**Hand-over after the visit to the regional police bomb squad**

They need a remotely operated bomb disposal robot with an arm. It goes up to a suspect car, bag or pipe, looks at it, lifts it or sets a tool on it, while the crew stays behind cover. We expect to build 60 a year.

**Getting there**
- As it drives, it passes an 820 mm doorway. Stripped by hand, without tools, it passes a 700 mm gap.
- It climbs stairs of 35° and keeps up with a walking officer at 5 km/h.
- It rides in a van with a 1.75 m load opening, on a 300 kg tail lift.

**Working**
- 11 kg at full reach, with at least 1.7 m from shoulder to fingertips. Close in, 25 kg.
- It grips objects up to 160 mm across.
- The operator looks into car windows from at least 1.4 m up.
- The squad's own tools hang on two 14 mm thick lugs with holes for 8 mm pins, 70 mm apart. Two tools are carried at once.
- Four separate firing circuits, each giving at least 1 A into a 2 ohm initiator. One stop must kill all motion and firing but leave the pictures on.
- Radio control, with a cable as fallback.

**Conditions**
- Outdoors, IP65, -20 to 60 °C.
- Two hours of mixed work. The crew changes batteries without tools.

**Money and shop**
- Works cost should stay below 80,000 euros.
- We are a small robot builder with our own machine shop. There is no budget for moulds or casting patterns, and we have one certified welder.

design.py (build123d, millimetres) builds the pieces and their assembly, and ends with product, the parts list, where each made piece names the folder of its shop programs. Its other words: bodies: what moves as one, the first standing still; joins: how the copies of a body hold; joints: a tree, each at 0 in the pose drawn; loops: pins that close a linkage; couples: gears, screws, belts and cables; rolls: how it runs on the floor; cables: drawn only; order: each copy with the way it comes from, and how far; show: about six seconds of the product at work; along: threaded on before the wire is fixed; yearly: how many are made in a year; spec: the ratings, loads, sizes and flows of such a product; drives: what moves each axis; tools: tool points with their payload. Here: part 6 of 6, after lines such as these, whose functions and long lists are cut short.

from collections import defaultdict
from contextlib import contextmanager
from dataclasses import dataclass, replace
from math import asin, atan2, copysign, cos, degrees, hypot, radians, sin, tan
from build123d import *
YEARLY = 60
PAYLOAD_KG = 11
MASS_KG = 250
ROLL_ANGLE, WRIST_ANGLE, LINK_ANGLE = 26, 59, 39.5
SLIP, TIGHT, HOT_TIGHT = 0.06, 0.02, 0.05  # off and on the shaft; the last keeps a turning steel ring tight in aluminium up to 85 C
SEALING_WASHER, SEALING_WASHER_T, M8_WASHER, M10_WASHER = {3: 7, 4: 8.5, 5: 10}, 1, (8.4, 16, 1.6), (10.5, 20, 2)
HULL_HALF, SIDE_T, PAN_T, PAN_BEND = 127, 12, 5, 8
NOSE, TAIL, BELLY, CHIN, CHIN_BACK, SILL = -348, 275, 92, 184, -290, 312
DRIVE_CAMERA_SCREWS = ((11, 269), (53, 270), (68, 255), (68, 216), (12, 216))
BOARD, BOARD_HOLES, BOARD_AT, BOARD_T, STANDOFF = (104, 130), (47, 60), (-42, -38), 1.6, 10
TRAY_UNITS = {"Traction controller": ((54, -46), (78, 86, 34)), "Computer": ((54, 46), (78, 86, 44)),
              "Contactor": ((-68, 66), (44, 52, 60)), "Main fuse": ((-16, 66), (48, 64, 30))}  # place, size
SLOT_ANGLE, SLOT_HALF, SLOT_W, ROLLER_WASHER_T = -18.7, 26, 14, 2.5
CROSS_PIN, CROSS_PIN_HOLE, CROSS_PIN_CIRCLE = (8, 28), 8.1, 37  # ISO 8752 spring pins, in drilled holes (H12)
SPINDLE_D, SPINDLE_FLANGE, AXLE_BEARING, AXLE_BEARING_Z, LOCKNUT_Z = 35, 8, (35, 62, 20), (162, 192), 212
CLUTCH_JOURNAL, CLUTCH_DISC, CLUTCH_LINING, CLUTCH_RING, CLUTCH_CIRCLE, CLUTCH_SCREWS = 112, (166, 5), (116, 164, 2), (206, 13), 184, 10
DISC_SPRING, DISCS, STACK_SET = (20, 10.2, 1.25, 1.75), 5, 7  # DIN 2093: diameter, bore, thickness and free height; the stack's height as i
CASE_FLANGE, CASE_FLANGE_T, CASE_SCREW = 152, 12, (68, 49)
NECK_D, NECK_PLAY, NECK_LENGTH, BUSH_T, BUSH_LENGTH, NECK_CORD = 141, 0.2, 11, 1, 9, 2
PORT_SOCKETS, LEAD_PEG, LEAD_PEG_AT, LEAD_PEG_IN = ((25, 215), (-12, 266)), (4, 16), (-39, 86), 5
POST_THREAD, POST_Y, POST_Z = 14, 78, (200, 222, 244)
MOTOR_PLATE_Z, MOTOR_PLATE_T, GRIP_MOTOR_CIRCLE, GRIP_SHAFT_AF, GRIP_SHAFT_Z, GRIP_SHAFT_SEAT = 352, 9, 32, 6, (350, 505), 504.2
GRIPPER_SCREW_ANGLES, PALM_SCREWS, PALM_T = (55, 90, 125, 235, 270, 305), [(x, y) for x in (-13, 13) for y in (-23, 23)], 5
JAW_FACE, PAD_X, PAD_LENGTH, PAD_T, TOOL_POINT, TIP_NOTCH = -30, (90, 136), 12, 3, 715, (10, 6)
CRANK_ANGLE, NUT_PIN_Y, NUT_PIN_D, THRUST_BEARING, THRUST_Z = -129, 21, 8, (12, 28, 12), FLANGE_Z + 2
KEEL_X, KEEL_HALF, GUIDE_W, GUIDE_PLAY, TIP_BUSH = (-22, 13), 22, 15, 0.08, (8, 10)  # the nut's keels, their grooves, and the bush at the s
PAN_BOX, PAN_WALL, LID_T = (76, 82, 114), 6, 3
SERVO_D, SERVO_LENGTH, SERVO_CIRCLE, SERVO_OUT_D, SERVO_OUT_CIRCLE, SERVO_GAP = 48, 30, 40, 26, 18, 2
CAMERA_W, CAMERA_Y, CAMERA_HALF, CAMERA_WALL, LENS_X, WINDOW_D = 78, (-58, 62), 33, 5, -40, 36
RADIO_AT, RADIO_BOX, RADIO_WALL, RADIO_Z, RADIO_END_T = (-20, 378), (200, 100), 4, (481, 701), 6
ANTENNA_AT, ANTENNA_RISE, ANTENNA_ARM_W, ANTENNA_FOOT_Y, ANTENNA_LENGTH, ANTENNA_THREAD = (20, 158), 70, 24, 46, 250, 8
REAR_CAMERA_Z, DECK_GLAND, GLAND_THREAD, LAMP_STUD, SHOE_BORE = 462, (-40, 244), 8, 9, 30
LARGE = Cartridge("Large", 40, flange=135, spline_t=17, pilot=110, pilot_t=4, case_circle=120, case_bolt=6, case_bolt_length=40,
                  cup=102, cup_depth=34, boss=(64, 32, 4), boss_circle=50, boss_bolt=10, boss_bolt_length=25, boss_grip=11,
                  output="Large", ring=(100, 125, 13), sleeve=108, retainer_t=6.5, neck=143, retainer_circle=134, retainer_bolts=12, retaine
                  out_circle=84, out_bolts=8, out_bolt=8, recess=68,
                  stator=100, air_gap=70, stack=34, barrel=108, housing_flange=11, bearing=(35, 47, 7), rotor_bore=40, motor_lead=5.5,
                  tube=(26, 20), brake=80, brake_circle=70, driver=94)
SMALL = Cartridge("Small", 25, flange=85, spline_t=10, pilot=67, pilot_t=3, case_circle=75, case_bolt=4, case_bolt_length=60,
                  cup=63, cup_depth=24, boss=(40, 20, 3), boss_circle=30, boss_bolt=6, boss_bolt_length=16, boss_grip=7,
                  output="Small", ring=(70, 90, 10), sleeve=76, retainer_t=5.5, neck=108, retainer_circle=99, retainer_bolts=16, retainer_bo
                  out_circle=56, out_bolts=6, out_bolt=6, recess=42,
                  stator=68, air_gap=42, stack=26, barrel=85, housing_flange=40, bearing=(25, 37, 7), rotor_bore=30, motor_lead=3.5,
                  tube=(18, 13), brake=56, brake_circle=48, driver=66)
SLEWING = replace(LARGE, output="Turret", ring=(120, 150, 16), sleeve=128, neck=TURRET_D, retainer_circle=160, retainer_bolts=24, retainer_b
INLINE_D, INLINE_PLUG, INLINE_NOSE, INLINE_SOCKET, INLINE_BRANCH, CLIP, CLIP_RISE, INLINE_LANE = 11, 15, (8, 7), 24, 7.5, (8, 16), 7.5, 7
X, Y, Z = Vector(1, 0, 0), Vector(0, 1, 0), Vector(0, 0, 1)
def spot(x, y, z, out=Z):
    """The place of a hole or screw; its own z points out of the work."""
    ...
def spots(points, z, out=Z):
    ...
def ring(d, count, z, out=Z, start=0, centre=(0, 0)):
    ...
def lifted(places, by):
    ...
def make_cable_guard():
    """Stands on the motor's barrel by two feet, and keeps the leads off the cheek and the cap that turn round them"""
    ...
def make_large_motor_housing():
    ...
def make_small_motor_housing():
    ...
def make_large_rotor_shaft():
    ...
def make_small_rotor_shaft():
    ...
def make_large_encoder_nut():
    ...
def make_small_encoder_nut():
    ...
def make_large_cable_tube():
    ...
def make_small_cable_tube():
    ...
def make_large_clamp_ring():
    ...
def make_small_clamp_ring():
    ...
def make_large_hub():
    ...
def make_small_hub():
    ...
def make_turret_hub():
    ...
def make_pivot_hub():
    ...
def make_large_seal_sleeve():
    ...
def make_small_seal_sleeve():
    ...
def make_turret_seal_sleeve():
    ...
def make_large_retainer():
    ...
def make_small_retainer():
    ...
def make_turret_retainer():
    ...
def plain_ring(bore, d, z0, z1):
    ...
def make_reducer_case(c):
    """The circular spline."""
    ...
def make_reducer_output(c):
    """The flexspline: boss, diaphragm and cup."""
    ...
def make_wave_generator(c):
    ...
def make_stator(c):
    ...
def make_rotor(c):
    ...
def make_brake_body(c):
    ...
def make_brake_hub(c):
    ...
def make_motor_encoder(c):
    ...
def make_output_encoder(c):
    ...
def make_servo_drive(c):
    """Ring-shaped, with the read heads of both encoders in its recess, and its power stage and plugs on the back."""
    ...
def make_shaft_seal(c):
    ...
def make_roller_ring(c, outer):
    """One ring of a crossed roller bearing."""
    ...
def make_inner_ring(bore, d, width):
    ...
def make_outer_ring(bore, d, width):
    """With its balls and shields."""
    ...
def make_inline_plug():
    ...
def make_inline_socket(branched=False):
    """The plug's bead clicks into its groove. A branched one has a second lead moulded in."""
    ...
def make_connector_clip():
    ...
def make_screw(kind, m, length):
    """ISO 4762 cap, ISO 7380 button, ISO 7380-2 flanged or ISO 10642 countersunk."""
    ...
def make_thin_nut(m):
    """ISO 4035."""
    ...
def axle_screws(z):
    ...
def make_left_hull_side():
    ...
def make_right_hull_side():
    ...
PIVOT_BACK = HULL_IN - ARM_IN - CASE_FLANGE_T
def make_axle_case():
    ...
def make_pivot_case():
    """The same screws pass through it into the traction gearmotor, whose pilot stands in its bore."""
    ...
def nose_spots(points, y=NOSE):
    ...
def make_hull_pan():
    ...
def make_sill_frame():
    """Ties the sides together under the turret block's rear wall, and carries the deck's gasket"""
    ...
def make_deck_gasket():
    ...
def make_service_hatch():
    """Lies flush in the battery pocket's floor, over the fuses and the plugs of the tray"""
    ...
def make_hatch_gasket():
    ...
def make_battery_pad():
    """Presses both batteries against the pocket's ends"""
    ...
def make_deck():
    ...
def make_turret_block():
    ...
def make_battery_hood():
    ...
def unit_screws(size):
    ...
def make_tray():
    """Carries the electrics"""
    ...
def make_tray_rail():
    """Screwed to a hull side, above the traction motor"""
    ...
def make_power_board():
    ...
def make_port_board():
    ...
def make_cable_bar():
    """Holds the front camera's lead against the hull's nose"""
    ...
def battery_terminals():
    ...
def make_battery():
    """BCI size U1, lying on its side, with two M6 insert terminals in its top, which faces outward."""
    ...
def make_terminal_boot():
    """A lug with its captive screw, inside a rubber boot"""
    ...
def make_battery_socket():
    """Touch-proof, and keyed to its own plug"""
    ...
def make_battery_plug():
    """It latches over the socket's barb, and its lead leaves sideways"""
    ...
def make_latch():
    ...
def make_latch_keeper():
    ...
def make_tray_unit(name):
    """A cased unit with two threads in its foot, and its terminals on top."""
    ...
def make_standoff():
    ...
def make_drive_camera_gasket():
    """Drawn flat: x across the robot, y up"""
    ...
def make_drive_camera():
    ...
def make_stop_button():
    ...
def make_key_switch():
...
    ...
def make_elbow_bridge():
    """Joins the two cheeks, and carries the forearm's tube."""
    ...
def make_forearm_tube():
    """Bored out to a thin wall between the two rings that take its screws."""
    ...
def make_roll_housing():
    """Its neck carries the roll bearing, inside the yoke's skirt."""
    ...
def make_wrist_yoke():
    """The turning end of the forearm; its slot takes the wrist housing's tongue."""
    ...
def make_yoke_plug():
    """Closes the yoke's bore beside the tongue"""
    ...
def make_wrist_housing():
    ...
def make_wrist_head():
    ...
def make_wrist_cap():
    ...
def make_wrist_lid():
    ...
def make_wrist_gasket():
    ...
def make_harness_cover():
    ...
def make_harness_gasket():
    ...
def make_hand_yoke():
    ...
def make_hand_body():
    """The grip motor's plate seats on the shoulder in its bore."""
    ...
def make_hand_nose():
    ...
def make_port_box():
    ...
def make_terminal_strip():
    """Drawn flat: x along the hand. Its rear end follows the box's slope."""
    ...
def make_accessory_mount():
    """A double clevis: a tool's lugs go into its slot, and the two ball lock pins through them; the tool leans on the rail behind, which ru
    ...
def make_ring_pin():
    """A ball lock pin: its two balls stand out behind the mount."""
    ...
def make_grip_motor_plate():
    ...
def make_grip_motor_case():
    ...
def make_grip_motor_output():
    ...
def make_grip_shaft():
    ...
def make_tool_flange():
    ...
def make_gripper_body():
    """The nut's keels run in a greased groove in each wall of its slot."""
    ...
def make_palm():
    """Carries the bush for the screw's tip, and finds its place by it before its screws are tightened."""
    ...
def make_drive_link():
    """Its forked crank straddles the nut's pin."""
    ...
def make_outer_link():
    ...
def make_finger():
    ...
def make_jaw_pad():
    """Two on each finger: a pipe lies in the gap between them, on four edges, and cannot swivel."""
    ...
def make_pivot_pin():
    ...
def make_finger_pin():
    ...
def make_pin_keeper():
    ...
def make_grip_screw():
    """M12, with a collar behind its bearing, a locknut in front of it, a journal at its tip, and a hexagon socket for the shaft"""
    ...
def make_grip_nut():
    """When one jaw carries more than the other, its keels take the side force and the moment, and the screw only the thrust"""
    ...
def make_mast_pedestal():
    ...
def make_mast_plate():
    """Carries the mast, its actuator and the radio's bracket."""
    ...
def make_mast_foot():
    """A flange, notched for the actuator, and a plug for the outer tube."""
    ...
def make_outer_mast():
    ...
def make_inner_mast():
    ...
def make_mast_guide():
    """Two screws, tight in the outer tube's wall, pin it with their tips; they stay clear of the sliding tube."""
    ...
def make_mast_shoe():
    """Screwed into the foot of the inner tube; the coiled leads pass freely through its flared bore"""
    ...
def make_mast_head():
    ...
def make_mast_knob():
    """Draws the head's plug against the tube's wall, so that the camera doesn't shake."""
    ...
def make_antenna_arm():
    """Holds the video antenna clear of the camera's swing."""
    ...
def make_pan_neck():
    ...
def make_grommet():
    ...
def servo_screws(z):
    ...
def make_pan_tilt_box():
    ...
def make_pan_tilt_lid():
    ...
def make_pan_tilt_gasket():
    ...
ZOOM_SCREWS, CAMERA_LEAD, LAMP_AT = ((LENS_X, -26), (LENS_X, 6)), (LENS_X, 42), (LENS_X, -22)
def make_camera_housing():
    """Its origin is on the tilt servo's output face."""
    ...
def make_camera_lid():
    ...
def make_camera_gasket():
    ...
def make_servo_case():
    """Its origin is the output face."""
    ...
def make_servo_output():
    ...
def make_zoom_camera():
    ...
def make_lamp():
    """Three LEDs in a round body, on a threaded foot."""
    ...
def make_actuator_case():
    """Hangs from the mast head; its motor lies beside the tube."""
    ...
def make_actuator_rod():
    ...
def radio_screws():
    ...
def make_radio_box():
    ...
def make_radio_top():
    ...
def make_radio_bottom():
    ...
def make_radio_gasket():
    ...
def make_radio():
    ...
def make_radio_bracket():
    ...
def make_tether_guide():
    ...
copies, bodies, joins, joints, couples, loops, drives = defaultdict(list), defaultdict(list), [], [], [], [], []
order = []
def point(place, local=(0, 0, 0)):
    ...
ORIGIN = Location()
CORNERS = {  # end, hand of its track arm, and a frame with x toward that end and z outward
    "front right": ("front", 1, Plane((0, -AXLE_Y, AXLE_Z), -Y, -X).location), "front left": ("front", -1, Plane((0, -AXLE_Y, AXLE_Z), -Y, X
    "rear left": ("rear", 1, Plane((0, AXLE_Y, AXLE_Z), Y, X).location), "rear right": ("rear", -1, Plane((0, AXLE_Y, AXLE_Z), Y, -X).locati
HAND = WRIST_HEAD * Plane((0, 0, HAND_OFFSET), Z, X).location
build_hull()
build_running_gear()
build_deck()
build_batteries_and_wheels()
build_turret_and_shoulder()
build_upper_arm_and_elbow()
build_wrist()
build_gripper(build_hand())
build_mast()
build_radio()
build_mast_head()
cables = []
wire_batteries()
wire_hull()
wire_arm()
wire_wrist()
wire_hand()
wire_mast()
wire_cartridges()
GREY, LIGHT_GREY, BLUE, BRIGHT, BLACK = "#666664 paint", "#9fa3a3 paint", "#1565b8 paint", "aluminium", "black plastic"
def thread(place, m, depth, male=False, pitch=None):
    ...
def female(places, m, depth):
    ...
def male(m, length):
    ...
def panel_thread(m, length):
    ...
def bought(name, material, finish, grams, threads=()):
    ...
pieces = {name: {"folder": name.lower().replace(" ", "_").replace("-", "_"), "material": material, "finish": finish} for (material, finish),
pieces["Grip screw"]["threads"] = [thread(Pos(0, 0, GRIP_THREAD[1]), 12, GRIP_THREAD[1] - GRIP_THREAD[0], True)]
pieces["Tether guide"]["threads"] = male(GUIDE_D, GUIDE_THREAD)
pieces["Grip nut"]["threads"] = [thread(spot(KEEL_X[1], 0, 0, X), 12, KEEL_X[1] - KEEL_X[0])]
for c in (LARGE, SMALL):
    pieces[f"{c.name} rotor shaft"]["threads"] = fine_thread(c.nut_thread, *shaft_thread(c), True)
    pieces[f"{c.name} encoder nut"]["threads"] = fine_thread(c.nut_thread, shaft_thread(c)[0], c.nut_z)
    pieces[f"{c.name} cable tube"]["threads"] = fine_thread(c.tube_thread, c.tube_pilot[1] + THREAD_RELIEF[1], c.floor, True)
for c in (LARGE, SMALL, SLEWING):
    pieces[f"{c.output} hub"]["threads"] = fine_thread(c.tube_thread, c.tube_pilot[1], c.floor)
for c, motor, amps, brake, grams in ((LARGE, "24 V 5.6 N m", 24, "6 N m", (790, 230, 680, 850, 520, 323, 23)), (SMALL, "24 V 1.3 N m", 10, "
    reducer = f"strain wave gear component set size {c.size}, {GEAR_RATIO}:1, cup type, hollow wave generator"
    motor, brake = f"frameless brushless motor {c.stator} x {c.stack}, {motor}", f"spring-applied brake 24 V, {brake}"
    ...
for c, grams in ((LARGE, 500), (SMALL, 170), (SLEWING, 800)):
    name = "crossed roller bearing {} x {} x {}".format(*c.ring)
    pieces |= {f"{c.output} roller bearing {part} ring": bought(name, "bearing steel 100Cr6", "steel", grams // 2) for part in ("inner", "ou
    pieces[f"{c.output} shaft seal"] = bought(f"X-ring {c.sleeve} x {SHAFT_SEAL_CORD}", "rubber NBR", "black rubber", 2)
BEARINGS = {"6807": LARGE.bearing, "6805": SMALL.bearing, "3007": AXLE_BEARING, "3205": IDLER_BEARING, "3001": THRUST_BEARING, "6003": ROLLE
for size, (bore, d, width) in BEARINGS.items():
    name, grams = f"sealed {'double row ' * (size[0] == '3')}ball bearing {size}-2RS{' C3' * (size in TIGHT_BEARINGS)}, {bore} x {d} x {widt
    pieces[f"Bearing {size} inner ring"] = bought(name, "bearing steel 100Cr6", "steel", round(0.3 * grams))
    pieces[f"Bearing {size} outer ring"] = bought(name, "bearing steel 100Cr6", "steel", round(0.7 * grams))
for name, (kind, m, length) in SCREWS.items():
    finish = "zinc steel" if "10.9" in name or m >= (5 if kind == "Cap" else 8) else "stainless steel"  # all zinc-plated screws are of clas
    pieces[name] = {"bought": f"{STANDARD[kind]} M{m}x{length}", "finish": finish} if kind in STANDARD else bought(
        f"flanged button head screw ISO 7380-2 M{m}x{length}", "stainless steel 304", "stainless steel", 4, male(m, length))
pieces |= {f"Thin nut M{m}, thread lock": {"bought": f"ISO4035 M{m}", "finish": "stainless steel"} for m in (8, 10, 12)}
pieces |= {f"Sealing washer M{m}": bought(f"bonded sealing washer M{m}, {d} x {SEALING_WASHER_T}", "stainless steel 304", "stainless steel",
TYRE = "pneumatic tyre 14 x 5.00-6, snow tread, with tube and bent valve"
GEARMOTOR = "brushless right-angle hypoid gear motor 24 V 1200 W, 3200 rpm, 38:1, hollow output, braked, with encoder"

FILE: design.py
GRIP_MOTOR, HEAD_SERVO = "brushed planetary gearmotor 42 mm, 24 V 60 W, 35:1, 2.7 N m, with encoder", "sealed hollow servo actuator 24 V 15 W, 4 N m, with absolute encoder"
ACTUATOR, LATCH = "linear actuator 24 V, 400 N, stroke 300, self-locking, with potentiometer", "adjustable toggle latch with safety catch and keeper"
for lead, text in (("Arm", "2 x 30 A and 2 signal ways, key A"), ("Hand", "2 x 20 A and 6 signal ways, key B")):
    pieces |= {f"{lead} lead {half}": bought(f"overmoulded in-line {half} {INLINE_D} mm, snap lock, {text}", "TPU", BLACK, 5) for half in ("plug", "socket", *["branch socket"] * (lead == "Hand"))}
UNIT_NAMES = {"Traction controller": ("dual brushless motor controller 24 V, 2 x 100 A, CAN, brake outputs", 450),
              "Computer": ("embedded computer 25 W, two 24 V inputs, 12 V 4 A output, CAN, tilt sensor and four-channel video encoder", 600),
              "Contactor": ("contactor 24 V 200 A", 430), "Main fuse": ("fuse block with a 125 A, a 60 A, a 10 A and a 5 A fuse", 150)}
pieces |= {name: bought(text, "aluminium", BLACK, grams, female(spots(unit_screws(TRAY_UNITS[name][1]), 0, -Z), 4, 9)) for name, (text, grams) in UNIT_NAMES.items()}
pieces |= {
    "Traction gearmotor": bought(GEARMOTOR, "aluminium", "black paint", 9100, female(axle_screws(PIVOT_BACK), 8, CASE_FLANGE_T)),
    "Traction gearmotor output": bought(GEARMOTOR, "steel", "steel", 370),
    "Grip gearmotor": bought(GRIP_MOTOR, "steel", "black paint", 720, female(ring(GRIP_MOTOR_CIRCLE, 4, 0, start=45), 4, 8)),
    "Grip gearmotor output": bought(GRIP_MOTOR, "steel", "steel", 20),
    "Head servo": bought(HEAD_SERVO, "aluminium", "black paint", 190, female(servo_screws(-SERVO_GAP - PAN_WALL), 3, 6)),
    "Head servo output": bought(HEAD_SERVO, "aluminium", BRIGHT, 25, female(ring(SERVO_OUT_CIRCLE, 4, 0), 3, 7)),
    "Mast actuator": bought(ACTUATOR, "aluminium", GREY, 1100, female([ORIGIN], 8, 16)),
    "Mast actuator rod": bought(ACTUATOR, "aluminium", BRIGHT, 450, female([spot(0, 0, 0, -Z)], 8, 16)),
    "Latch": bought(LATCH, "steel", "brass", 45),
    "Latch keeper": bought(LATCH, "steel", "zinc steel", 20),
    "Battery": bought("sealed lead battery U1, 12 V 35 Ah", "ABS", "#c9a888 plastic", 11300, female(battery_terminals(), 6, 10)),
    "Terminal boot": bought("battery lug M6 for 16 mm2, in an insulating boot", "PA6", BLACK, 25, male(6, 8)),
    "Fused terminal boot": bought("battery terminal fuse 150 A with lug M6, in an insulating boot", "PA6", "#c8281e plastic", 45, male(6, 8)),
    "Battery socket": bought("sealed single-pole power socket 150 A, touch-proof, keyed", "PA6", BLACK, 25, panel_thread(16, 14)),
    "Battery plug": bought("sealed single-pole right-angle power plug 150 A, latching, keyed", "PA6", BLACK, 30),
    "Vent": bought("membrane breather vent M12", "stainless steel 304", "stainless steel", 12, panel_thread(12, GLAND_THREAD)),

    "Spring pin": bought("spring pin ISO 8752 {} x {}".format(*CROSS_PIN), "spring steel", "zinc steel", 7),
    "Washer M8": {"bought": "ISO7089 M8", "finish": "zinc steel"},
    "Washer M10": {"bought": "ISO7089 M10", "finish": "zinc steel"},
    "Clutch bush": bought("plain bearing strip 1 x 9, PTFE-lined, cut to length and wrapped to 112 x 114", "bronze", "bronze", 26),
    "Clutch lining": bought("moulded friction lining for torque limiters, {} x {} x {}".format(*CLUTCH_LINING), "phenolic laminate", "#5a4632 plastic", 38),
    "Disc springs": bought("stack of {} disc springs DIN 2093 {} x {} x {}".format(DISCS, *DISC_SPRING) + f" in series, {DISCS * DISC_SPRING[3]} free, 2330 N at {STACK_SET}", "spring steel", "zinc steel", 11),
    "Tip bush": bought("sintered bronze bush {} x {} x {}".format(*TIP_BUSH, PALM_T), "sintered bronze", "bronze", 1),
    "Connector clip": bought(f"spring clip for {INLINE_D} mm, with a bonding base", "PA6", BLACK, 1),
    "Mast knob": bought("star knob 44 with a stud M6 x 10", "PA6", BLACK, 25, male(6, 10)),
    "Tyre": bought(TYRE, "rubber NR", "#45433f rubber", 3100),
    "Tyre valve": bought(TYRE, "brass", "brass", 20),
    "Main track": bought("cleated toothed track belt, polyester cord, 32 wide, 50 mm pitch, 31 lugs", "rubber NR", "#3a3937 rubber", 900),
    "Arm track": bought("cleated toothed track belt, polyester cord, 32 wide, 50 mm pitch, 34 lugs", "rubber NR", "#3a3937 rubber", 990),
    "Locknut": bought("bearing locknut KM7, M35 x 1.5, self-locking", "steel", "zinc steel", 53, [thread(Pos(0, 0, 8), SPINDLE_D, 8, pitch=1.5)]),
    "Idler washer": bought("thick washer DIN 6340 M12, 13 x 35 x 5", "steel", "zinc steel", 32),
    "Roller washer": bought("large washer DIN 9021 M10, 10.5 x 30 x 2.5", "stainless steel 304", "stainless steel", 12),
    "Wheel lever": bought("clamping lever M10 x 30 with nylon locking patch", "zinc", "#c8372d paint", 130, male(10, 30)),
    "Neck bush": bought("plain bearing strip 1 x 9, PTFE-lined, cut to length and wrapped to 141 x 143", "bronze", "bronze", 32),
    "Neck seal": bought("O-ring 140 x 2", "rubber NBR", "black rubber", 2),
    "Lead peg": {"bought": "ISO2338 {}x{}".format(*LEAD_PEG), "finish": "stainless steel"},
    "Nut pin": {"bought": f"ISO2338 {NUT_PIN_D}x30"},
    "Standoff": bought("hexagon standoff M3 x 10, tapped through", "stainless steel 303", "stainless steel", 1, female([Pos(0, 0, STANDOFF)], 3, STANDOFF)),
    "Drive camera": bought("sealed drive camera with two LED lamps, 12 V 6 W", "aluminium", "chrome", 260, female(nose_spots(DRIVE_CAMERA_SCREWS, NOSE + PAN_T), 5, 9)),
    "Bullet camera": bought("sealed bullet camera with LED ring, 9 to 30 V, 2 W", "stainless steel 304", "dark grey paint", 50, panel_thread(12, 12)),
    "Zoom camera": bought("zoom block camera 12 V 4 W", "aluminium", BLACK, 260, female(spots(ZOOM_SCREWS, CAMERA_WALL - CAMERA_HALF, -Z), 3, 7)),
    "Camera window": bought("glass window 36 x 3", "glass", "clear", 8),
    "Lamp": bought("LED spot lamp 12 V 9 W", "aluminium", BLUE, 240, male(8, LAMP_STUD)),
    "Radio": bought("encrypted video and data radio 12 V 15 W, with a video transmitter and three antenna leads", "aluminium", BLACK, 800, female(lifted(radio_screws(), -RADIO_WALL), 4, 8)),
    "Grommet": bought("rubber cable grommet 10.5 for 3.5 mm", "rubber EPDM", "black rubber", 1),
    "Gland": bought("cable gland M12 for 3 to 5 mm", "brass", "chrome", 11, panel_thread(12, GLAND_THREAD)),
    "Mast gland": bought("cable gland M20 with an insert for five cables", "PA6", BLACK, 11, panel_thread(20, GLAND_THREAD)),
    "Whip": bought("whip antenna 320 mm", "stainless steel 304", "stainless steel", 130, panel_thread(12, 12)),
    "Video antenna": bought("collinear video antenna 250 mm, with an M6 socket for its stub", "PC", "#dcdcd8 plastic", 110,
                            panel_thread(12, 12) + female([Pos(0, 0, ANTENNA_LENGTH)], 6, ANTENNA_THREAD + 2)),
    "Antenna stub": bought("rubber stub antenna 112 mm, M6", "rubber EPDM", "black rubber", 22, male(6, ANTENNA_THREAD)),
    "Radio socket": bought("sealed tether socket with cap", "stainless steel 304", "stainless steel", 60, panel_thread(12, 12)),
    "Round socket": bought("sealed round socket with cap, 7 pins, 10 A", "stainless steel 304", "stainless steel", 45, panel_thread(16, 5)),
    "Stop button": bought("sealed emergency stop button 16 mm, two break contacts, 24 V 3 A", "PA6", "#c8281e plastic", 35, panel_thread(16, 10)),
    "Key switch": bought("sealed key switch 16 mm, 24 V 5 A", "stainless steel 304", "stainless steel", 40, panel_thread(16, 10)),
    "Red binding post": bought("insulated binding post, red, 15 A", "PA6", "#d2483c plastic", 8, male(6, POST_THREAD)),
    "Black binding post": bought("insulated binding post, black, 15 A", "PA6", BLACK, 8, male(6, POST_THREAD)),
    "Ring pin": bought("ball lock pin 8 x 35 with ring handle", "stainless steel 304", "stainless steel", 32),
}


def placed(name, shape):
    return [place * shape for place in copies[name]]


if __name__ == "__main__":
    assembly = Compound(children=[
        *placed("Hull pan", make_hull_pan()),  # Hull pan
        *placed("Right hull side", make_right_hull_side()),  # Right hull side
        *placed("Left hull side", make_left_hull_side()),  # Left hull side
        *placed("Sill frame", make_sill_frame()),  # Sill frame
        *placed("Pivot case", make_pivot_case()),  # Pivot case
        *placed("Pivot hub", make_pivot_hub()),  # Pivot hub
        *placed("Large roller bearing inner ring", make_roller_ring(LARGE, False)),  # Large roller bearing inner ring
        *placed("Large roller bearing outer ring", make_roller_ring(LARGE, True)),  # Large roller bearing outer ring
        *placed("Large retainer", make_large_retainer()),  # Large retainer
        *placed("Large shaft seal", make_shaft_seal(LARGE)),  # Large shaft seal
        *placed("Large seal sleeve", make_large_seal_sleeve()),  # Large seal sleeve
        *placed("Axle case", make_axle_case()),  # Axle case
        *placed("Large hub", make_large_hub()),  # Large hub
        *placed("Large motor housing", make_large_motor_housing()),  # Large motor housing
        *placed("Bearing 6807 inner ring", make_inner_ring(*BEARINGS["6807"])),  # Bearing 6807 inner ring
        *placed("Bearing 6807 outer ring", make_outer_ring(*BEARINGS["6807"])),  # Bearing 6807 outer ring
        *placed("Large stator", make_stator(LARGE)),  # Large stator
        *placed("Large rotor shaft", make_large_rotor_shaft()),  # Large rotor shaft
        *placed("Large rotor", make_rotor(LARGE)),  # Large rotor
        *placed("Large wave generator", make_wave_generator(LARGE)),  # Large wave generator
        *placed("Large clamp ring", make_large_clamp_ring()),  # Large clamp ring
        *placed("Large reducer case", make_reducer_case(LARGE)),  # Large reducer case
        *placed("Large reducer output", make_reducer_output(LARGE)),  # Large reducer output
        *placed("Large cable tube", make_large_cable_tube()),  # Large cable tube
        *placed("Large brake", make_brake_body(LARGE)),  # Large brake
        *placed("Large brake hub", make_brake_hub(LARGE)),  # Large brake hub
        *placed("Large encoder nut", make_large_encoder_nut()),  # Large encoder nut
        *placed("Large motor encoder", make_motor_encoder(LARGE)),  # Large motor encoder
        *placed("Large output encoder", make_output_encoder(LARGE)),  # Large output encoder
        *placed("Large servo drive", make_servo_drive(LARGE)),  # Large servo drive
        *placed("Large dowel", plain_ring(0, LARGE.dowel[0], 0, LARGE.dowel[1])),  # Large dowel
        *placed("Traction gearmotor", make_gearmotor_case()),  # Traction gearmotor
        *placed("Traction gearmotor output", make_gearmotor_output()),  # Traction gearmotor output
        *placed("Drive camera gasket", make_drive_camera_gasket()),  # Drive camera gasket
        *placed("Drive camera", make_drive_camera()),  # Drive camera
        *placed("Cable bar", make_cable_bar()),  # Cable bar
        *placed("Sealing washer M5", plain_ring(5.2, SEALING_WASHER[5], 0, SEALING_WASHER_T)),  # Sealing washer M5
        *placed("Tray rail", make_tray_rail()),  # Tray rail
        *placed("Tray", make_tray()),  # Tray
        *placed("Traction controller", make_tray_unit("Traction controller")),  # Traction controller
        *placed("Computer", make_tray_unit("Computer")),  # Computer
        *placed("Contactor", make_tray_unit("Contactor")),  # Contactor
        *placed("Main fuse", make_tray_unit("Main fuse")),  # Main fuse
        *placed("Standoff", make_standoff()),  # Standoff
        *placed("Power board", make_power_board()),  # Power board
        *placed("Driven track arm", make_driven_track_arm()),  # Driven track arm
        *placed("Clutch bush", make_bush(CLUTCH_JOURNAL)),  # Clutch bush
        *placed("Clutch lining", make_clutch_lining()),  # Clutch lining
        *placed("Clutch hub", make_clutch_hub()),  # Clutch hub
        *placed("Clutch ring", make_clutch_ring()),  # Clutch ring
        *placed("Disc springs", make_disc_springs()),  # Disc springs
        *placed("Spindle", make_spindle()),  # Spindle
        *placed("Cross tube", make_cross_tube()),  # Cross tube
        *placed("Spring pin", plain_ring(5, CROSS_PIN_HOLE + 0.04, 0, CROSS_PIN[1])),  # Spring pin
        *placed("Trailing track arm", make_trailing_track_arm()),  # Trailing track arm
        *placed("Bearing 3007 inner ring", make_inner_ring(*BEARINGS["3007"])),  # Bearing 3007 inner ring
        *placed("Bearing 3007 outer ring", make_outer_ring(*BEARINGS["3007"])),  # Bearing 3007 outer ring
        *placed("Bearing spacer", make_bearing_spacer()),  # Bearing spacer
        *placed("Sprocket", make_sprocket()),  # Sprocket
        *placed("Locknut", make_locknut()),  # Locknut
        *placed("Stub axle", make_stub_axle()),  # Stub axle
        *placed("Tension nut", make_tension_nut()),  # Tension nut
        *placed("Roller washer", plain_ring(10.5, 30, 0, ROLLER_WASHER_T)),  # Roller washer
        *placed("Tension roller", make_tension_roller()),  # Tension roller
        *placed("Roller sleeve", make_roller_sleeve()),  # Roller sleeve
        *placed("Bearing 6003 inner ring", make_inner_ring(*BEARINGS["6003"])),  # Bearing 6003 inner ring
        *placed("Bearing 6003 outer ring", make_outer_ring(*BEARINGS["6003"])),  # Bearing 6003 outer ring
        *placed("Roller spacer", make_roller_spacer()),  # Roller spacer
        *placed("Washer M10", plain_ring(*M10_WASHER[:2], 0, M10_WASHER[2])),  # Washer M10
        *placed("Roller cap", make_roller_cap()),  # Roller cap
        *placed("Bogie roller", make_bogie_roller()),  # Bogie roller
        *placed("Idler", make_idler()),  # Idler
        *placed("Bearing 3205 inner ring", make_inner_ring(*BEARINGS["3205"])),  # Bearing 3205 inner ring
        *placed("Bearing 3205 outer ring", make_outer_ring(*BEARINGS["3205"])),  # Bearing 3205 outer ring
        *placed("Idler pin", make_idler_pin()),  # Idler pin
        *placed("Idler washer", plain_ring(13, 35, 0, IDLER_WASHER_T)),  # Idler washer
        *placed("Idler cap", make_idler_cap()),  # Idler cap
        *placed("Arm track", make_arm_track()),  # Arm track
        *placed("Half shaft", make_half_shaft()),  # Half shaft
        *placed("Track tensioner", make_track_tensioner()),  # Track tensioner
        *placed("Washer M8", plain_ring(*M8_WASHER[:2], 0, M8_WASHER[2])),  # Washer M8
        *placed("Main track", make_main_track()),  # Main track
        *placed("Sprocket flange", make_sprocket_flange()),  # Sprocket flange
        *placed("Deck gasket", make_deck_gasket()),  # Deck gasket
        *placed("Deck", make_deck()),  # Deck
        *placed("Round socket", make_round_socket()),  # Round socket
        *placed("Vent", make_vent()),  # Vent
        *placed("Mast gland", make_mast_gland()),  # Mast gland
        *placed("Battery socket", make_battery_socket()),  # Battery socket
        *placed("Mast pedestal", make_mast_pedestal()),  # Mast pedestal
        *placed("Bullet camera", make_bullet_camera()),  # Bullet camera
        *placed("Hatch gasket", make_hatch_gasket()),  # Hatch gasket
        *placed("Service hatch", make_service_hatch()),  # Service hatch
        *placed("Turret block", make_turret_block()),  # Turret block
        *placed("Turret base", make_turret_base()),  # Turret base
        *placed("Turret hub", make_turret_hub()),  # Turret hub
        *placed("Turret roller bearing inner ring", make_roller_ring(SLEWING, False)),  # Turret roller bearing inner ring
        *placed("Turret roller bearing outer ring", make_roller_ring(SLEWING, True)),  # Turret roller bearing outer ring
        *placed("Turret retainer", make_turret_retainer()),  # Turret retainer
        *placed("Turret shaft seal", make_shaft_seal(SLEWING)),  # Turret shaft seal
        *placed("Turret seal sleeve", make_turret_seal_sleeve()),  # Turret seal sleeve
        *placed("Battery", make_battery()),  # Battery
        *placed("Fused terminal boot", make_terminal_boot()),  # Fused terminal boot
        *placed("Terminal boot", make_terminal_boot()),  # Terminal boot
        *placed("Battery pad", make_battery_pad()),  # Battery pad
        *placed("Battery plug", make_battery_plug()),  # Battery plug
        *placed("Battery hood", make_battery_hood()),  # Battery hood
        *placed("Latch", make_latch()),  # Latch
        *placed("Latch keeper", make_latch_keeper()),  # Latch keeper
        *placed("Outer rim", make_outer_rim()),  # Outer rim
        *placed("Tyre", make_tyre()),  # Tyre
        *placed("Tyre valve", make_tyre_valve()),  # Tyre valve
        *placed("Inner rim", make_inner_rim()),  # Inner rim
        *placed("Wheel washer", make_wheel_washer()),  # Wheel washer
        *placed("Wheel lever", make_wheel_lever()),  # Wheel lever
        *placed("Turret head", make_turret_head()),  # Turret head
        *placed("Turret gasket", make_turret_gasket()),  # Turret gasket
        *placed("Turret lid", make_turret_lid()),  # Turret lid
        *placed("Shoulder knuckle", make_shoulder_knuckle()),  # Shoulder knuckle
        *placed("Cable guard", make_cable_guard()),  # Cable guard
        *placed("Connector clip", make_connector_clip()),  # Connector clip
        *placed("Arm lead plug", make_inline_plug()),  # Arm lead plug
        *placed("Arm lead socket", make_inline_socket()),  # Arm lead socket
        *placed("Hand lead plug", make_inline_plug()),  # Hand lead plug
        *placed("Hand lead socket", make_inline_socket()),  # Hand lead socket
        *placed("Hand lead branch socket", make_inline_socket(True)),  # Hand lead branch socket
        *placed("Shoulder drive cheek", make_shoulder_drive_cheek()),  # Shoulder drive cheek
        *placed("Shoulder idle cheek", make_shoulder_idle_cheek()),  # Shoulder idle cheek
        *placed("Neck bush", make_bush(NECK_D)),  # Neck bush
        *placed("Neck seal", make_neck_seal()),  # Neck seal
        *placed("Cheek gasket", make_cheek_gasket()),  # Cheek gasket
        *placed("Cheek cover", make_cheek_cover()),  # Cheek cover
        *placed("Cap gasket", make_cap_gasket()),  # Cap gasket
        *placed("Deep cap", make_deep_cap()),  # Deep cap
        *placed("Rear cover gasket", make_rear_cover_gasket()),  # Rear cover gasket
        *placed("Shoulder rear cover", make_shoulder_rear_cover()),  # Shoulder rear cover
        *placed("Tube end", make_tube_end()),  # Tube end
        *placed("Upper arm tube", make_upper_arm_tube()),  # Upper arm tube
        *placed("Elbow knuckle", make_elbow_knuckle()),  # Elbow knuckle
        *placed("Elbow drive cheek", make_elbow_drive_cheek()),  # Elbow drive cheek
        *placed("Elbow bridge", make_elbow_bridge()),  # Elbow bridge
        *placed("Forearm tube", make_forearm_tube()),  # Forearm tube
        *placed("Elbow idle cheek", make_elbow_idle_cheek()),  # Elbow idle cheek
        *placed("Flat cap", make_flat_cap()),  # Flat cap
        *placed("Elbow gasket", make_elbow_gasket()),  # Elbow gasket
        *placed("Elbow rear cap", make_elbow_rear_cap()),  # Elbow rear cap
        *placed("Roll housing", make_roll_housing()),  # Roll housing
        *placed("Small hub", make_small_hub()),  # Small hub
        *placed("Small roller bearing inner ring", make_roller_ring(SMALL, False)),  # Small roller bearing inner ring
        *placed("Small roller bearing outer ring", make_roller_ring(SMALL, True)),  # Small roller bearing outer ring
        *placed("Small retainer", make_small_retainer()),  # Small retainer
        *placed("Small shaft seal", make_shaft_seal(SMALL)),  # Small shaft seal
        *placed("Small seal sleeve", make_small_seal_sleeve()),  # Small seal sleeve
        *placed("Small motor housing", make_small_motor_housing()),  # Small motor housing
        *placed("Bearing 6805 inner ring", make_inner_ring(*BEARINGS["6805"])),  # Bearing 6805 inner ring
        *placed("Bearing 6805 outer ring", make_outer_ring(*BEARINGS["6805"])),  # Bearing 6805 outer ring
        *placed("Small stator", make_stator(SMALL)),  # Small stator
        *placed("Small rotor shaft", make_small_rotor_shaft()),  # Small rotor shaft
        *placed("Small rotor", make_rotor(SMALL)),  # Small rotor
        *placed("Small wave generator", make_wave_generator(SMALL)),  # Small wave generator
        *placed("Small clamp ring", make_small_clamp_ring()),  # Small clamp ring
        *placed("Small reducer case", make_reducer_case(SMALL)),  # Small reducer case
        *placed("Small reducer output", make_reducer_output(SMALL)),  # Small reducer output
        *placed("Small cable tube", make_small_cable_tube()),  # Small cable tube
        *placed("Small brake", make_brake_body(SMALL)),  # Small brake
        *placed("Small brake hub", make_brake_hub(SMALL)),  # Small brake hub
        *placed("Small encoder nut", make_small_encoder_nut()),  # Small encoder nut
        *placed("Small motor encoder", make_motor_encoder(SMALL)),  # Small motor encoder
        *placed("Small output encoder", make_output_encoder(SMALL)),  # Small output encoder
        *placed("Small servo drive", make_servo_drive(SMALL)),  # Small servo drive
        *placed("Small dowel", plain_ring(0, SMALL.dowel[0], 0, SMALL.dowel[1])),  # Small dowel
        *placed("Wrist yoke", make_wrist_yoke()),  # Wrist yoke
        *placed("Yoke plug", make_yoke_plug()),  # Yoke plug
        *placed("Wrist housing", make_wrist_housing()),  # Wrist housing
        *placed("Harness gasket", make_harness_gasket()),  # Harness gasket
        *placed("Harness cover", make_harness_cover()),  # Harness cover
        *placed("Wrist gasket", make_wrist_gasket()),  # Wrist gasket
        *placed("Wrist cap", make_wrist_cap()),  # Wrist cap
        *placed("Wrist head", make_wrist_head()),  # Wrist head
        *placed("Wrist lid", make_wrist_lid()),  # Wrist lid
        *placed("Hand yoke", make_hand_yoke()),  # Hand yoke
        *placed("Hand body", make_hand_body()),  # Hand body
        *placed("Grip motor plate", make_grip_motor_plate()),  # Grip motor plate
        *placed("Grip gearmotor", make_grip_motor_case()),  # Grip gearmotor
        *placed("Grip gearmotor output", make_grip_motor_output()),  # Grip gearmotor output
        *placed("Hand nose", make_hand_nose()),  # Hand nose
        *placed("Port box", make_port_box()),  # Port box
        *placed("Sealing washer M3", plain_ring(3.2, SEALING_WASHER[3], 0, SEALING_WASHER_T)),  # Sealing washer M3
        *placed("Port board", make_port_board()),  # Port board
        *placed("Terminal strip", make_terminal_strip()),  # Terminal strip
        *placed("Red binding post", make_binding_post()),  # Red binding post
        *placed("Black binding post", make_binding_post()),  # Black binding post
        *placed("Accessory mount", make_accessory_mount()),  # Accessory mount
        *placed("Ring pin", make_ring_pin()),  # Ring pin
        *placed("Grip shaft", make_grip_shaft()),  # Grip shaft
        *placed("Grip screw", make_grip_screw()),  # Grip screw
        *placed("Tool flange", make_tool_flange()),  # Tool flange
        *placed("Bearing 3001 inner ring", make_inner_ring(*BEARINGS["3001"])),  # Bearing 3001 inner ring
        *placed("Bearing 3001 outer ring", make_outer_ring(*BEARINGS["3001"])),  # Bearing 3001 outer ring
        *placed("Thin nut M12, thread lock", make_thin_nut(12)),  # Thin nut M12, thread lock
        *placed("Gripper body", make_gripper_body()),  # Gripper body
        *placed("Grip nut", make_grip_nut()),  # Grip nut
        *placed("Nut pin", plain_ring(0, NUT_PIN_D, 0, 30)),  # Nut pin
        *placed("Lead peg", plain_ring(0, LEAD_PEG[0], 0, LEAD_PEG[1])),  # Lead peg
        *placed("Drive link", make_drive_link()),  # Drive link
        *placed("Outer link", make_outer_link()),  # Outer link
        *placed("Pivot pin", make_pivot_pin()),  # Pivot pin
        *placed("Pin keeper", make_pin_keeper()),  # Pin keeper
        *placed("Finger", make_finger()),  # Finger
        *placed("Jaw pad", make_jaw_pad()),  # Jaw pad
        *placed("Finger pin", make_finger_pin()),  # Finger pin
        *placed("Palm", make_palm()),  # Palm
        *placed("Tip bush", plain_ring(TIP_BUSH[0], TIP_BUSH[1] + TIGHT, 0, PALM_T)),  # Tip bush
        *placed("Mast plate", make_mast_plate()),  # Mast plate
        *placed("Tether guide", make_tether_guide()),  # Tether guide
        *placed("Thin nut M10, thread lock", make_thin_nut(10)),  # Thin nut M10, thread lock
        *placed("Mast actuator rod", make_actuator_rod()),  # Mast actuator rod
        *placed("Mast actuator", make_actuator_case()),  # Mast actuator
        *placed("Mast foot", make_mast_foot()),  # Mast foot
        *placed("Outer mast", make_outer_mast()),  # Outer mast
        *placed("Inner mast", make_inner_mast()),  # Inner mast
        *placed("Mast shoe", make_mast_shoe()),  # Mast shoe
        *placed("Mast guide", make_mast_guide()),  # Mast guide
        *placed("Radio box", make_radio_box()),  # Radio box
        *placed("Radio bracket", make_radio_bracket()),  # Radio bracket
        *placed("Radio", make_radio()),  # Radio
        *placed("Sealing washer M4", plain_ring(4.2, SEALING_WASHER[4], 0, SEALING_WASHER_T)),  # Sealing washer M4
        *placed("Stop button", make_stop_button()),  # Stop button
        *placed("Key switch", make_key_switch()),  # Key switch
        *placed("Radio gasket", make_radio_gasket()),  # Radio gasket
        *placed("Radio bottom", make_radio_bottom()),  # Radio bottom
        *placed("Radio top", make_radio_top()),  # Radio top
        *placed("Whip", make_whip()),  # Whip
        *placed("Radio socket", make_radio_socket()),  # Radio socket
        *placed("Mast head", make_mast_head()),  # Mast head
        *placed("Pan neck", make_pan_neck()),  # Pan neck
        *placed("Grommet", make_grommet()),  # Grommet
        *placed("Antenna arm", make_antenna_arm()),  # Antenna arm
        *placed("Video antenna", make_video_antenna()),  # Video antenna
        *placed("Antenna stub", make_antenna_stub()),  # Antenna stub
        *placed("Pan-tilt box", make_pan_tilt_box()),  # Pan-tilt box
        *placed("Head servo", make_servo_case()),  # Head servo
        *placed("Head servo output", make_servo_output()),  # Head servo output
        *placed("Pan-tilt gasket", make_pan_tilt_gasket()),  # Pan-tilt gasket
        *placed("Pan-tilt lid", make_pan_tilt_lid()),  # Pan-tilt lid
        *placed("Camera housing", make_camera_housing()),  # Camera housing
        *placed("Camera window", plain_ring(0, WINDOW_D - 0.1, 0, 3)),  # Camera window
        *placed("Lamp", make_lamp()),  # Lamp
        *placed("Thin nut M8, thread lock", make_thin_nut(8)),  # Thin nut M8, thread lock
        *placed("Zoom camera", make_zoom_camera()),  # Zoom camera
        *placed("Gland", make_gland()),  # Gland
        *placed("Camera gasket", make_camera_gasket()),  # Camera gasket
        *placed("Camera lid", make_camera_lid()),  # Camera lid
        *placed("Mast knob", make_mast_knob()),  # Mast knob
        *placed("Button screw M3x6, thread lock", make_screw("Button", 3, 6)),  # Button screw M3x6, thread lock
        *placed("Button screw M3x8, thread lock", make_screw("Button", 3, 8)),  # Button screw M3x8, thread lock
        *placed("Button screw M3x10, thread lock", make_screw("Button", 3, 10)),  # Button screw M3x10, thread lock
        *placed("Button screw M3x12, thread lock", make_screw("Button", 3, 12)),  # Button screw M3x12, thread lock
        *placed("Button screw M4x6, thread lock", make_screw("Button", 4, 6)),  # Button screw M4x6, thread lock
        *placed("Button screw M4x8, thread lock", make_screw("Button", 4, 8)),  # Button screw M4x8, thread lock
        *placed("Button screw M4x10, thread lock", make_screw("Button", 4, 10)),  # Button screw M4x10, thread lock
        *placed("Button screw M4x12, thread lock", make_screw("Button", 4, 12)),  # Button screw M4x12, thread lock
        *placed("Button screw M4x30, thread lock", make_screw("Button", 4, 30)),  # Button screw M4x30, thread lock
        *placed("Button screw M5x12, thread lock", make_screw("Button", 5, 12)),  # Button screw M5x12, thread lock
        *placed("Button screw M5x16, thread lock", make_screw("Button", 5, 16)),  # Button screw M5x16, thread lock
        *placed("Button screw M5x20, thread lock", make_screw("Button", 5, 20)),  # Button screw M5x20, thread lock
        *placed("Button screw M6x12, thread lock", make_screw("Button", 6, 12)),  # Button screw M6x12, thread lock
        *placed("Button screw M10x50, thread lock", make_screw("Button", 10, 50)),  # Button screw M10x50, thread lock
        *placed("Cap screw M3x10, thread lock", make_screw("Cap", 3, 10)),  # Cap screw M3x10, thread lock
        *placed("Cap screw M3x16, thread lock", make_screw("Cap", 3, 16)),  # Cap screw M3x16, thread lock
        *placed("Cap screw M4x8, thread lock", make_screw("Cap", 4, 8)),  # Cap screw M4x8, thread lock
        *placed("Cap screw M4x12, thread lock", make_screw("Cap", 4, 12)),  # Cap screw M4x12, thread lock
        *placed("Cap screw M4x16, thread lock", make_screw("Cap", 4, 16)),  # Cap screw M4x16, thread lock
        *placed("Cap screw M4x20, thread lock", make_screw("Cap", 4, 20)),  # Cap screw M4x20, thread lock
        *placed("Cap screw M4x25, thread lock", make_screw("Cap", 4, 25)),  # Cap screw M4x25, thread lock
        *placed("Cap screw M4x30, thread lock", make_screw("Cap", 4, 30)),  # Cap screw M4x30, thread lock
        *placed("Cap screw M4x60, class 10.9, thread lock", make_screw("Cap", 4, 60)),  # Cap screw M4x60, class 10.9, thread lock
        *placed("Cap screw M5x8, thread lock", make_screw("Cap", 5, 8)),  # Cap screw M5x8, thread lock
        *placed("Cap screw M5x16, thread lock", make_screw("Cap", 5, 16)),  # Cap screw M5x16, thread lock
        *placed("Cap screw M5x20, class 10.9, thread lock", make_screw("Cap", 5, 20)),  # Cap screw M5x20, class 10.9, thread lock
        *placed("Cap screw M5x65, thread lock", make_screw("Cap", 5, 65)),  # Cap screw M5x65, thread lock
        *placed("Cap screw M6x16, thread lock", make_screw("Cap", 6, 16)),  # Cap screw M6x16, thread lock
        *placed("Cap screw M6x20, thread lock", make_screw("Cap", 6, 20)),  # Cap screw M6x20, thread lock
        *placed("Cap screw M6x30, thread lock", make_screw("Cap", 6, 30)),  # Cap screw M6x30, thread lock
        *placed("Cap screw M6x35, thread lock", make_screw("Cap", 6, 35)),  # Cap screw M6x35, thread lock
        *placed("Cap screw M6x40, class 10.9, thread lock", make_screw("Cap", 6, 40)),  # Cap screw M6x40, class 10.9, thread lock
        *placed("Cap screw M6x70, thread lock", make_screw("Cap", 6, 70)),  # Cap screw M6x70, thread lock
        *placed("Cap screw M8x12, thread lock", make_screw("Cap", 8, 12)),  # Cap screw M8x12, thread lock
        *placed("Cap screw M8x25, thread lock", make_screw("Cap", 8, 25)),  # Cap screw M8x25, thread lock
        *placed("Cap screw M8x30, thread lock", make_screw("Cap", 8, 30)),  # Cap screw M8x30, thread lock
        *placed("Cap screw M8x35, thread lock", make_screw("Cap", 8, 35)),  # Cap screw M8x35, thread lock
        *placed("Cap screw M8x50, thread lock", make_screw("Cap", 8, 50)),  # Cap screw M8x50, thread lock
        *placed("Cap screw M8x60, thread lock", make_screw("Cap", 8, 60)),  # Cap screw M8x60, thread lock
        *placed("Cap screw M10x25, thread lock", make_screw("Cap", 10, 25)),  # Cap screw M10x25, thread lock
        *placed("Cap screw M10x35, thread lock", make_screw("Cap", 10, 35)),  # Cap screw M10x35, thread lock
        *placed("Cap screw M10x40, thread lock", make_screw("Cap", 10, 40)),  # Cap screw M10x40, thread lock
        *placed("Cap screw M10x50, thread lock", make_screw("Cap", 10, 50)),  # Cap screw M10x50, thread lock
        *placed("Cap screw M12x50, thread lock", make_screw("Cap", 12, 50)),  # Cap screw M12x50, thread lock
        *placed("Countersunk screw M4x16, class 10.9, thread lock", make_screw("Countersunk", 4, 16)),  # Countersunk screw M4x16, class 10.9, thread lock
        *placed("Countersunk screw M4x16, thread lock", make_screw("Countersunk", 4, 16)),  # Countersunk screw M4x16, thread lock
        *placed("Countersunk screw M5x25, thread lock", make_screw("Countersunk", 5, 25)),  # Countersunk screw M5x25, thread lock
        *placed("Countersunk screw M8x25, thread lock", make_screw("Countersunk", 8, 25)),  # Countersunk screw M8x25, thread lock
        *placed("Countersunk screw M8x35, thread lock", make_screw("Countersunk", 8, 35)),  # Countersunk screw M8x35, thread lock
        *placed("Flanged screw M6x8, thread lock", make_screw("Flanged", 6, 8)),  # Flanged screw M6x8, thread lock
        *placed("Flanged screw M6x10, thread lock", make_screw("Flanged", 6, 10)),  # Flanged screw M6x10, thread lock
    ])

product = {
    "name": "Bomb disposal robot with arm",
    "yearly": YEARLY,

    "pieces": pieces,
    "bodies": dict(bodies),
    "joins": joins,
    "joints": joints,
    "couples": couples,
    "loops": loops,
    "drives": drives,
    "tools": [{"on": "Gripper body-1", "at": point(HAND, (0, 0, TOOL_POINT)), "payload_kg": PAYLOAD_KG}],
    "rolls": {"along": [0, -1, 0], "wheels": [[f"{corner} wheel", f"Tyre-{k + 1}"] for k, corner in enumerate(CORNERS)]},
    # Supply and wiring
    # Battery rail, 24 V: two 12 V 35 Ah batteries in series, each with a 150 A fuse on its plus terminal and two keyed plugs; then the block's 125 A fuse and the contactor, in 16 mm2.
    # Charge socket, 24 V 8 A: behind the block's 10 A fuse, on the battery's side of the contactor, so that it charges with the key off.
    # Key rail, 24 V 3 A: from the block's 5 A fuse through the key switch, to the computer's first input and to the stop button.
    # Contactor coil, 24 V 0.2 A, behind the stop button: either switch cuts every drive and the firing circuits, and the brakes fall in. After a stop, computer, radio and the cameras on hull and mast stay on.
    # Traction, 24 V, 2 x 100 A peak in the phases: contactor to traction controller; one lead to each gearmotor holds its phases (10 mm2), brake and encoder.
    # Power board, 24 V 60 A: from the contactor through the block's 60 A fuse, in 10 mm2. Each output has its fuse, and carries the CAN pair:
    #   arm, 30 A, 4 mm2: the turret, shoulder and elbow drives, in a chain
    #   hand, 20 A, 2.5 mm2 all the way: through turret, shoulder, elbow and wrist to the port board, with the arming line and the gripper camera's video pair.
    #     It passes through no drive: the forearm roll and wrist pitch drives hang on moulded branches, with supply and CAN
    #   front arms and rear arms, 25 A each, 4 mm2: one servo drive each
    #   computer, 4 A, to its second input; this lead is also its return, and brings it the gripper camera's video. The computer gives 12 V 4 A to the radio, the three hull and mast cameras and the lamp
    #   head, 2 A: tilt servo, then pan servo;  socket, 2 A: the accessory socket on the turret block
    #   lift, 2 A: the board's own bridge drives the mast actuator, and reads its potentiometer
    #   logic, 0.5 A: the board's step-down module and the arming line
    # Arm and hand leads are loose high-flex single cores and twisted pairs in a braided sleeve, so that they twist in the hollow shafts.
    #   Each length crosses one joint and has an 11 mm in-line connector, which passes its ways (12 mm at least), so it is threaded and changed ready made, and each link can be taken off.
    # Each servo drive feeds its motor (24 A peak in the phases of the large ones, 10 A in the small) and brake (0.6 A) by short leads, and reads both encoder rings directly.
    #   It draws no more from its lead than its joint's power: 12 A for a large one at peak torque and full speed, 7 A for a small one. The computer holds each chain's sum under its fuse.
    # Port board, 24 V 20 A, with a fuse in each branch: the gripper roll drive; a bridge for the grip motor (limited to 2.9 A) with its encoder input; the gripper camera and two accessory sockets;
    #   and four firing circuits, on one six-way plug of a family that nothing else in the robot uses. Each red post has its own relay, which shorts it to the black post until the power board
    #   raises the arming line and this board selects that post. One switch then fires through 13 ohms: 1.6 A into a 2 ohm initiator, 2 A into a short, on contacts that are already shut.
    #   Before it selects or fires, the controller reads back the arming line, the switch's output and each relay's second pole.
    # 3.3 V 0.1 A on each board: its own step-down module, for the controller and the CAN transceiver.
    # Radio: data by the two whips or the tether; video by a coaxial lead from its transmitter, through the hull and up the mast, to the video antenna.
    # Load chart, which the computer keeps by its tilt sensor and the joints' encoders and currents: 11 kg at full reach; over the side, or on a slope, the reach is cut to keep
    #   the centre of mass 100 mm inside the tyres and the lowered track arms; 29 kg only close in, with the hand hanging down.
    "cables": cables,
    "order": order,
    "show": [{"move": {"roll": 400, "mast lift": 250, "camera pan": 42, "front arms": -13.1, "rear arms": 40}, "seconds": 1.5},
             {"move": {"turret": -95, "camera pan": -10, "forearm roll": ROLL_ANGLE - 90, "wrist pitch": -25, "grip": 13}, "seconds": 1.5},
             {"move": {"shoulder": -80, "elbow": 56, "camera tilt": 25}, "seconds": 1.2},
             {"move": {"grip": -17}, "seconds": 0.6},
             {"move": {"shoulder": -20, "elbow": 30, "gripper roll": 180, "camera tilt": 5}, "seconds": 1.4}],
    "spec": {"grams": 1000 * MASS_KG, "volts": 24, "watts": 350, "ip": 65, "run_hours": 2, "use": "vehicle, outdoor", "celsius": [-20, 60]},
}
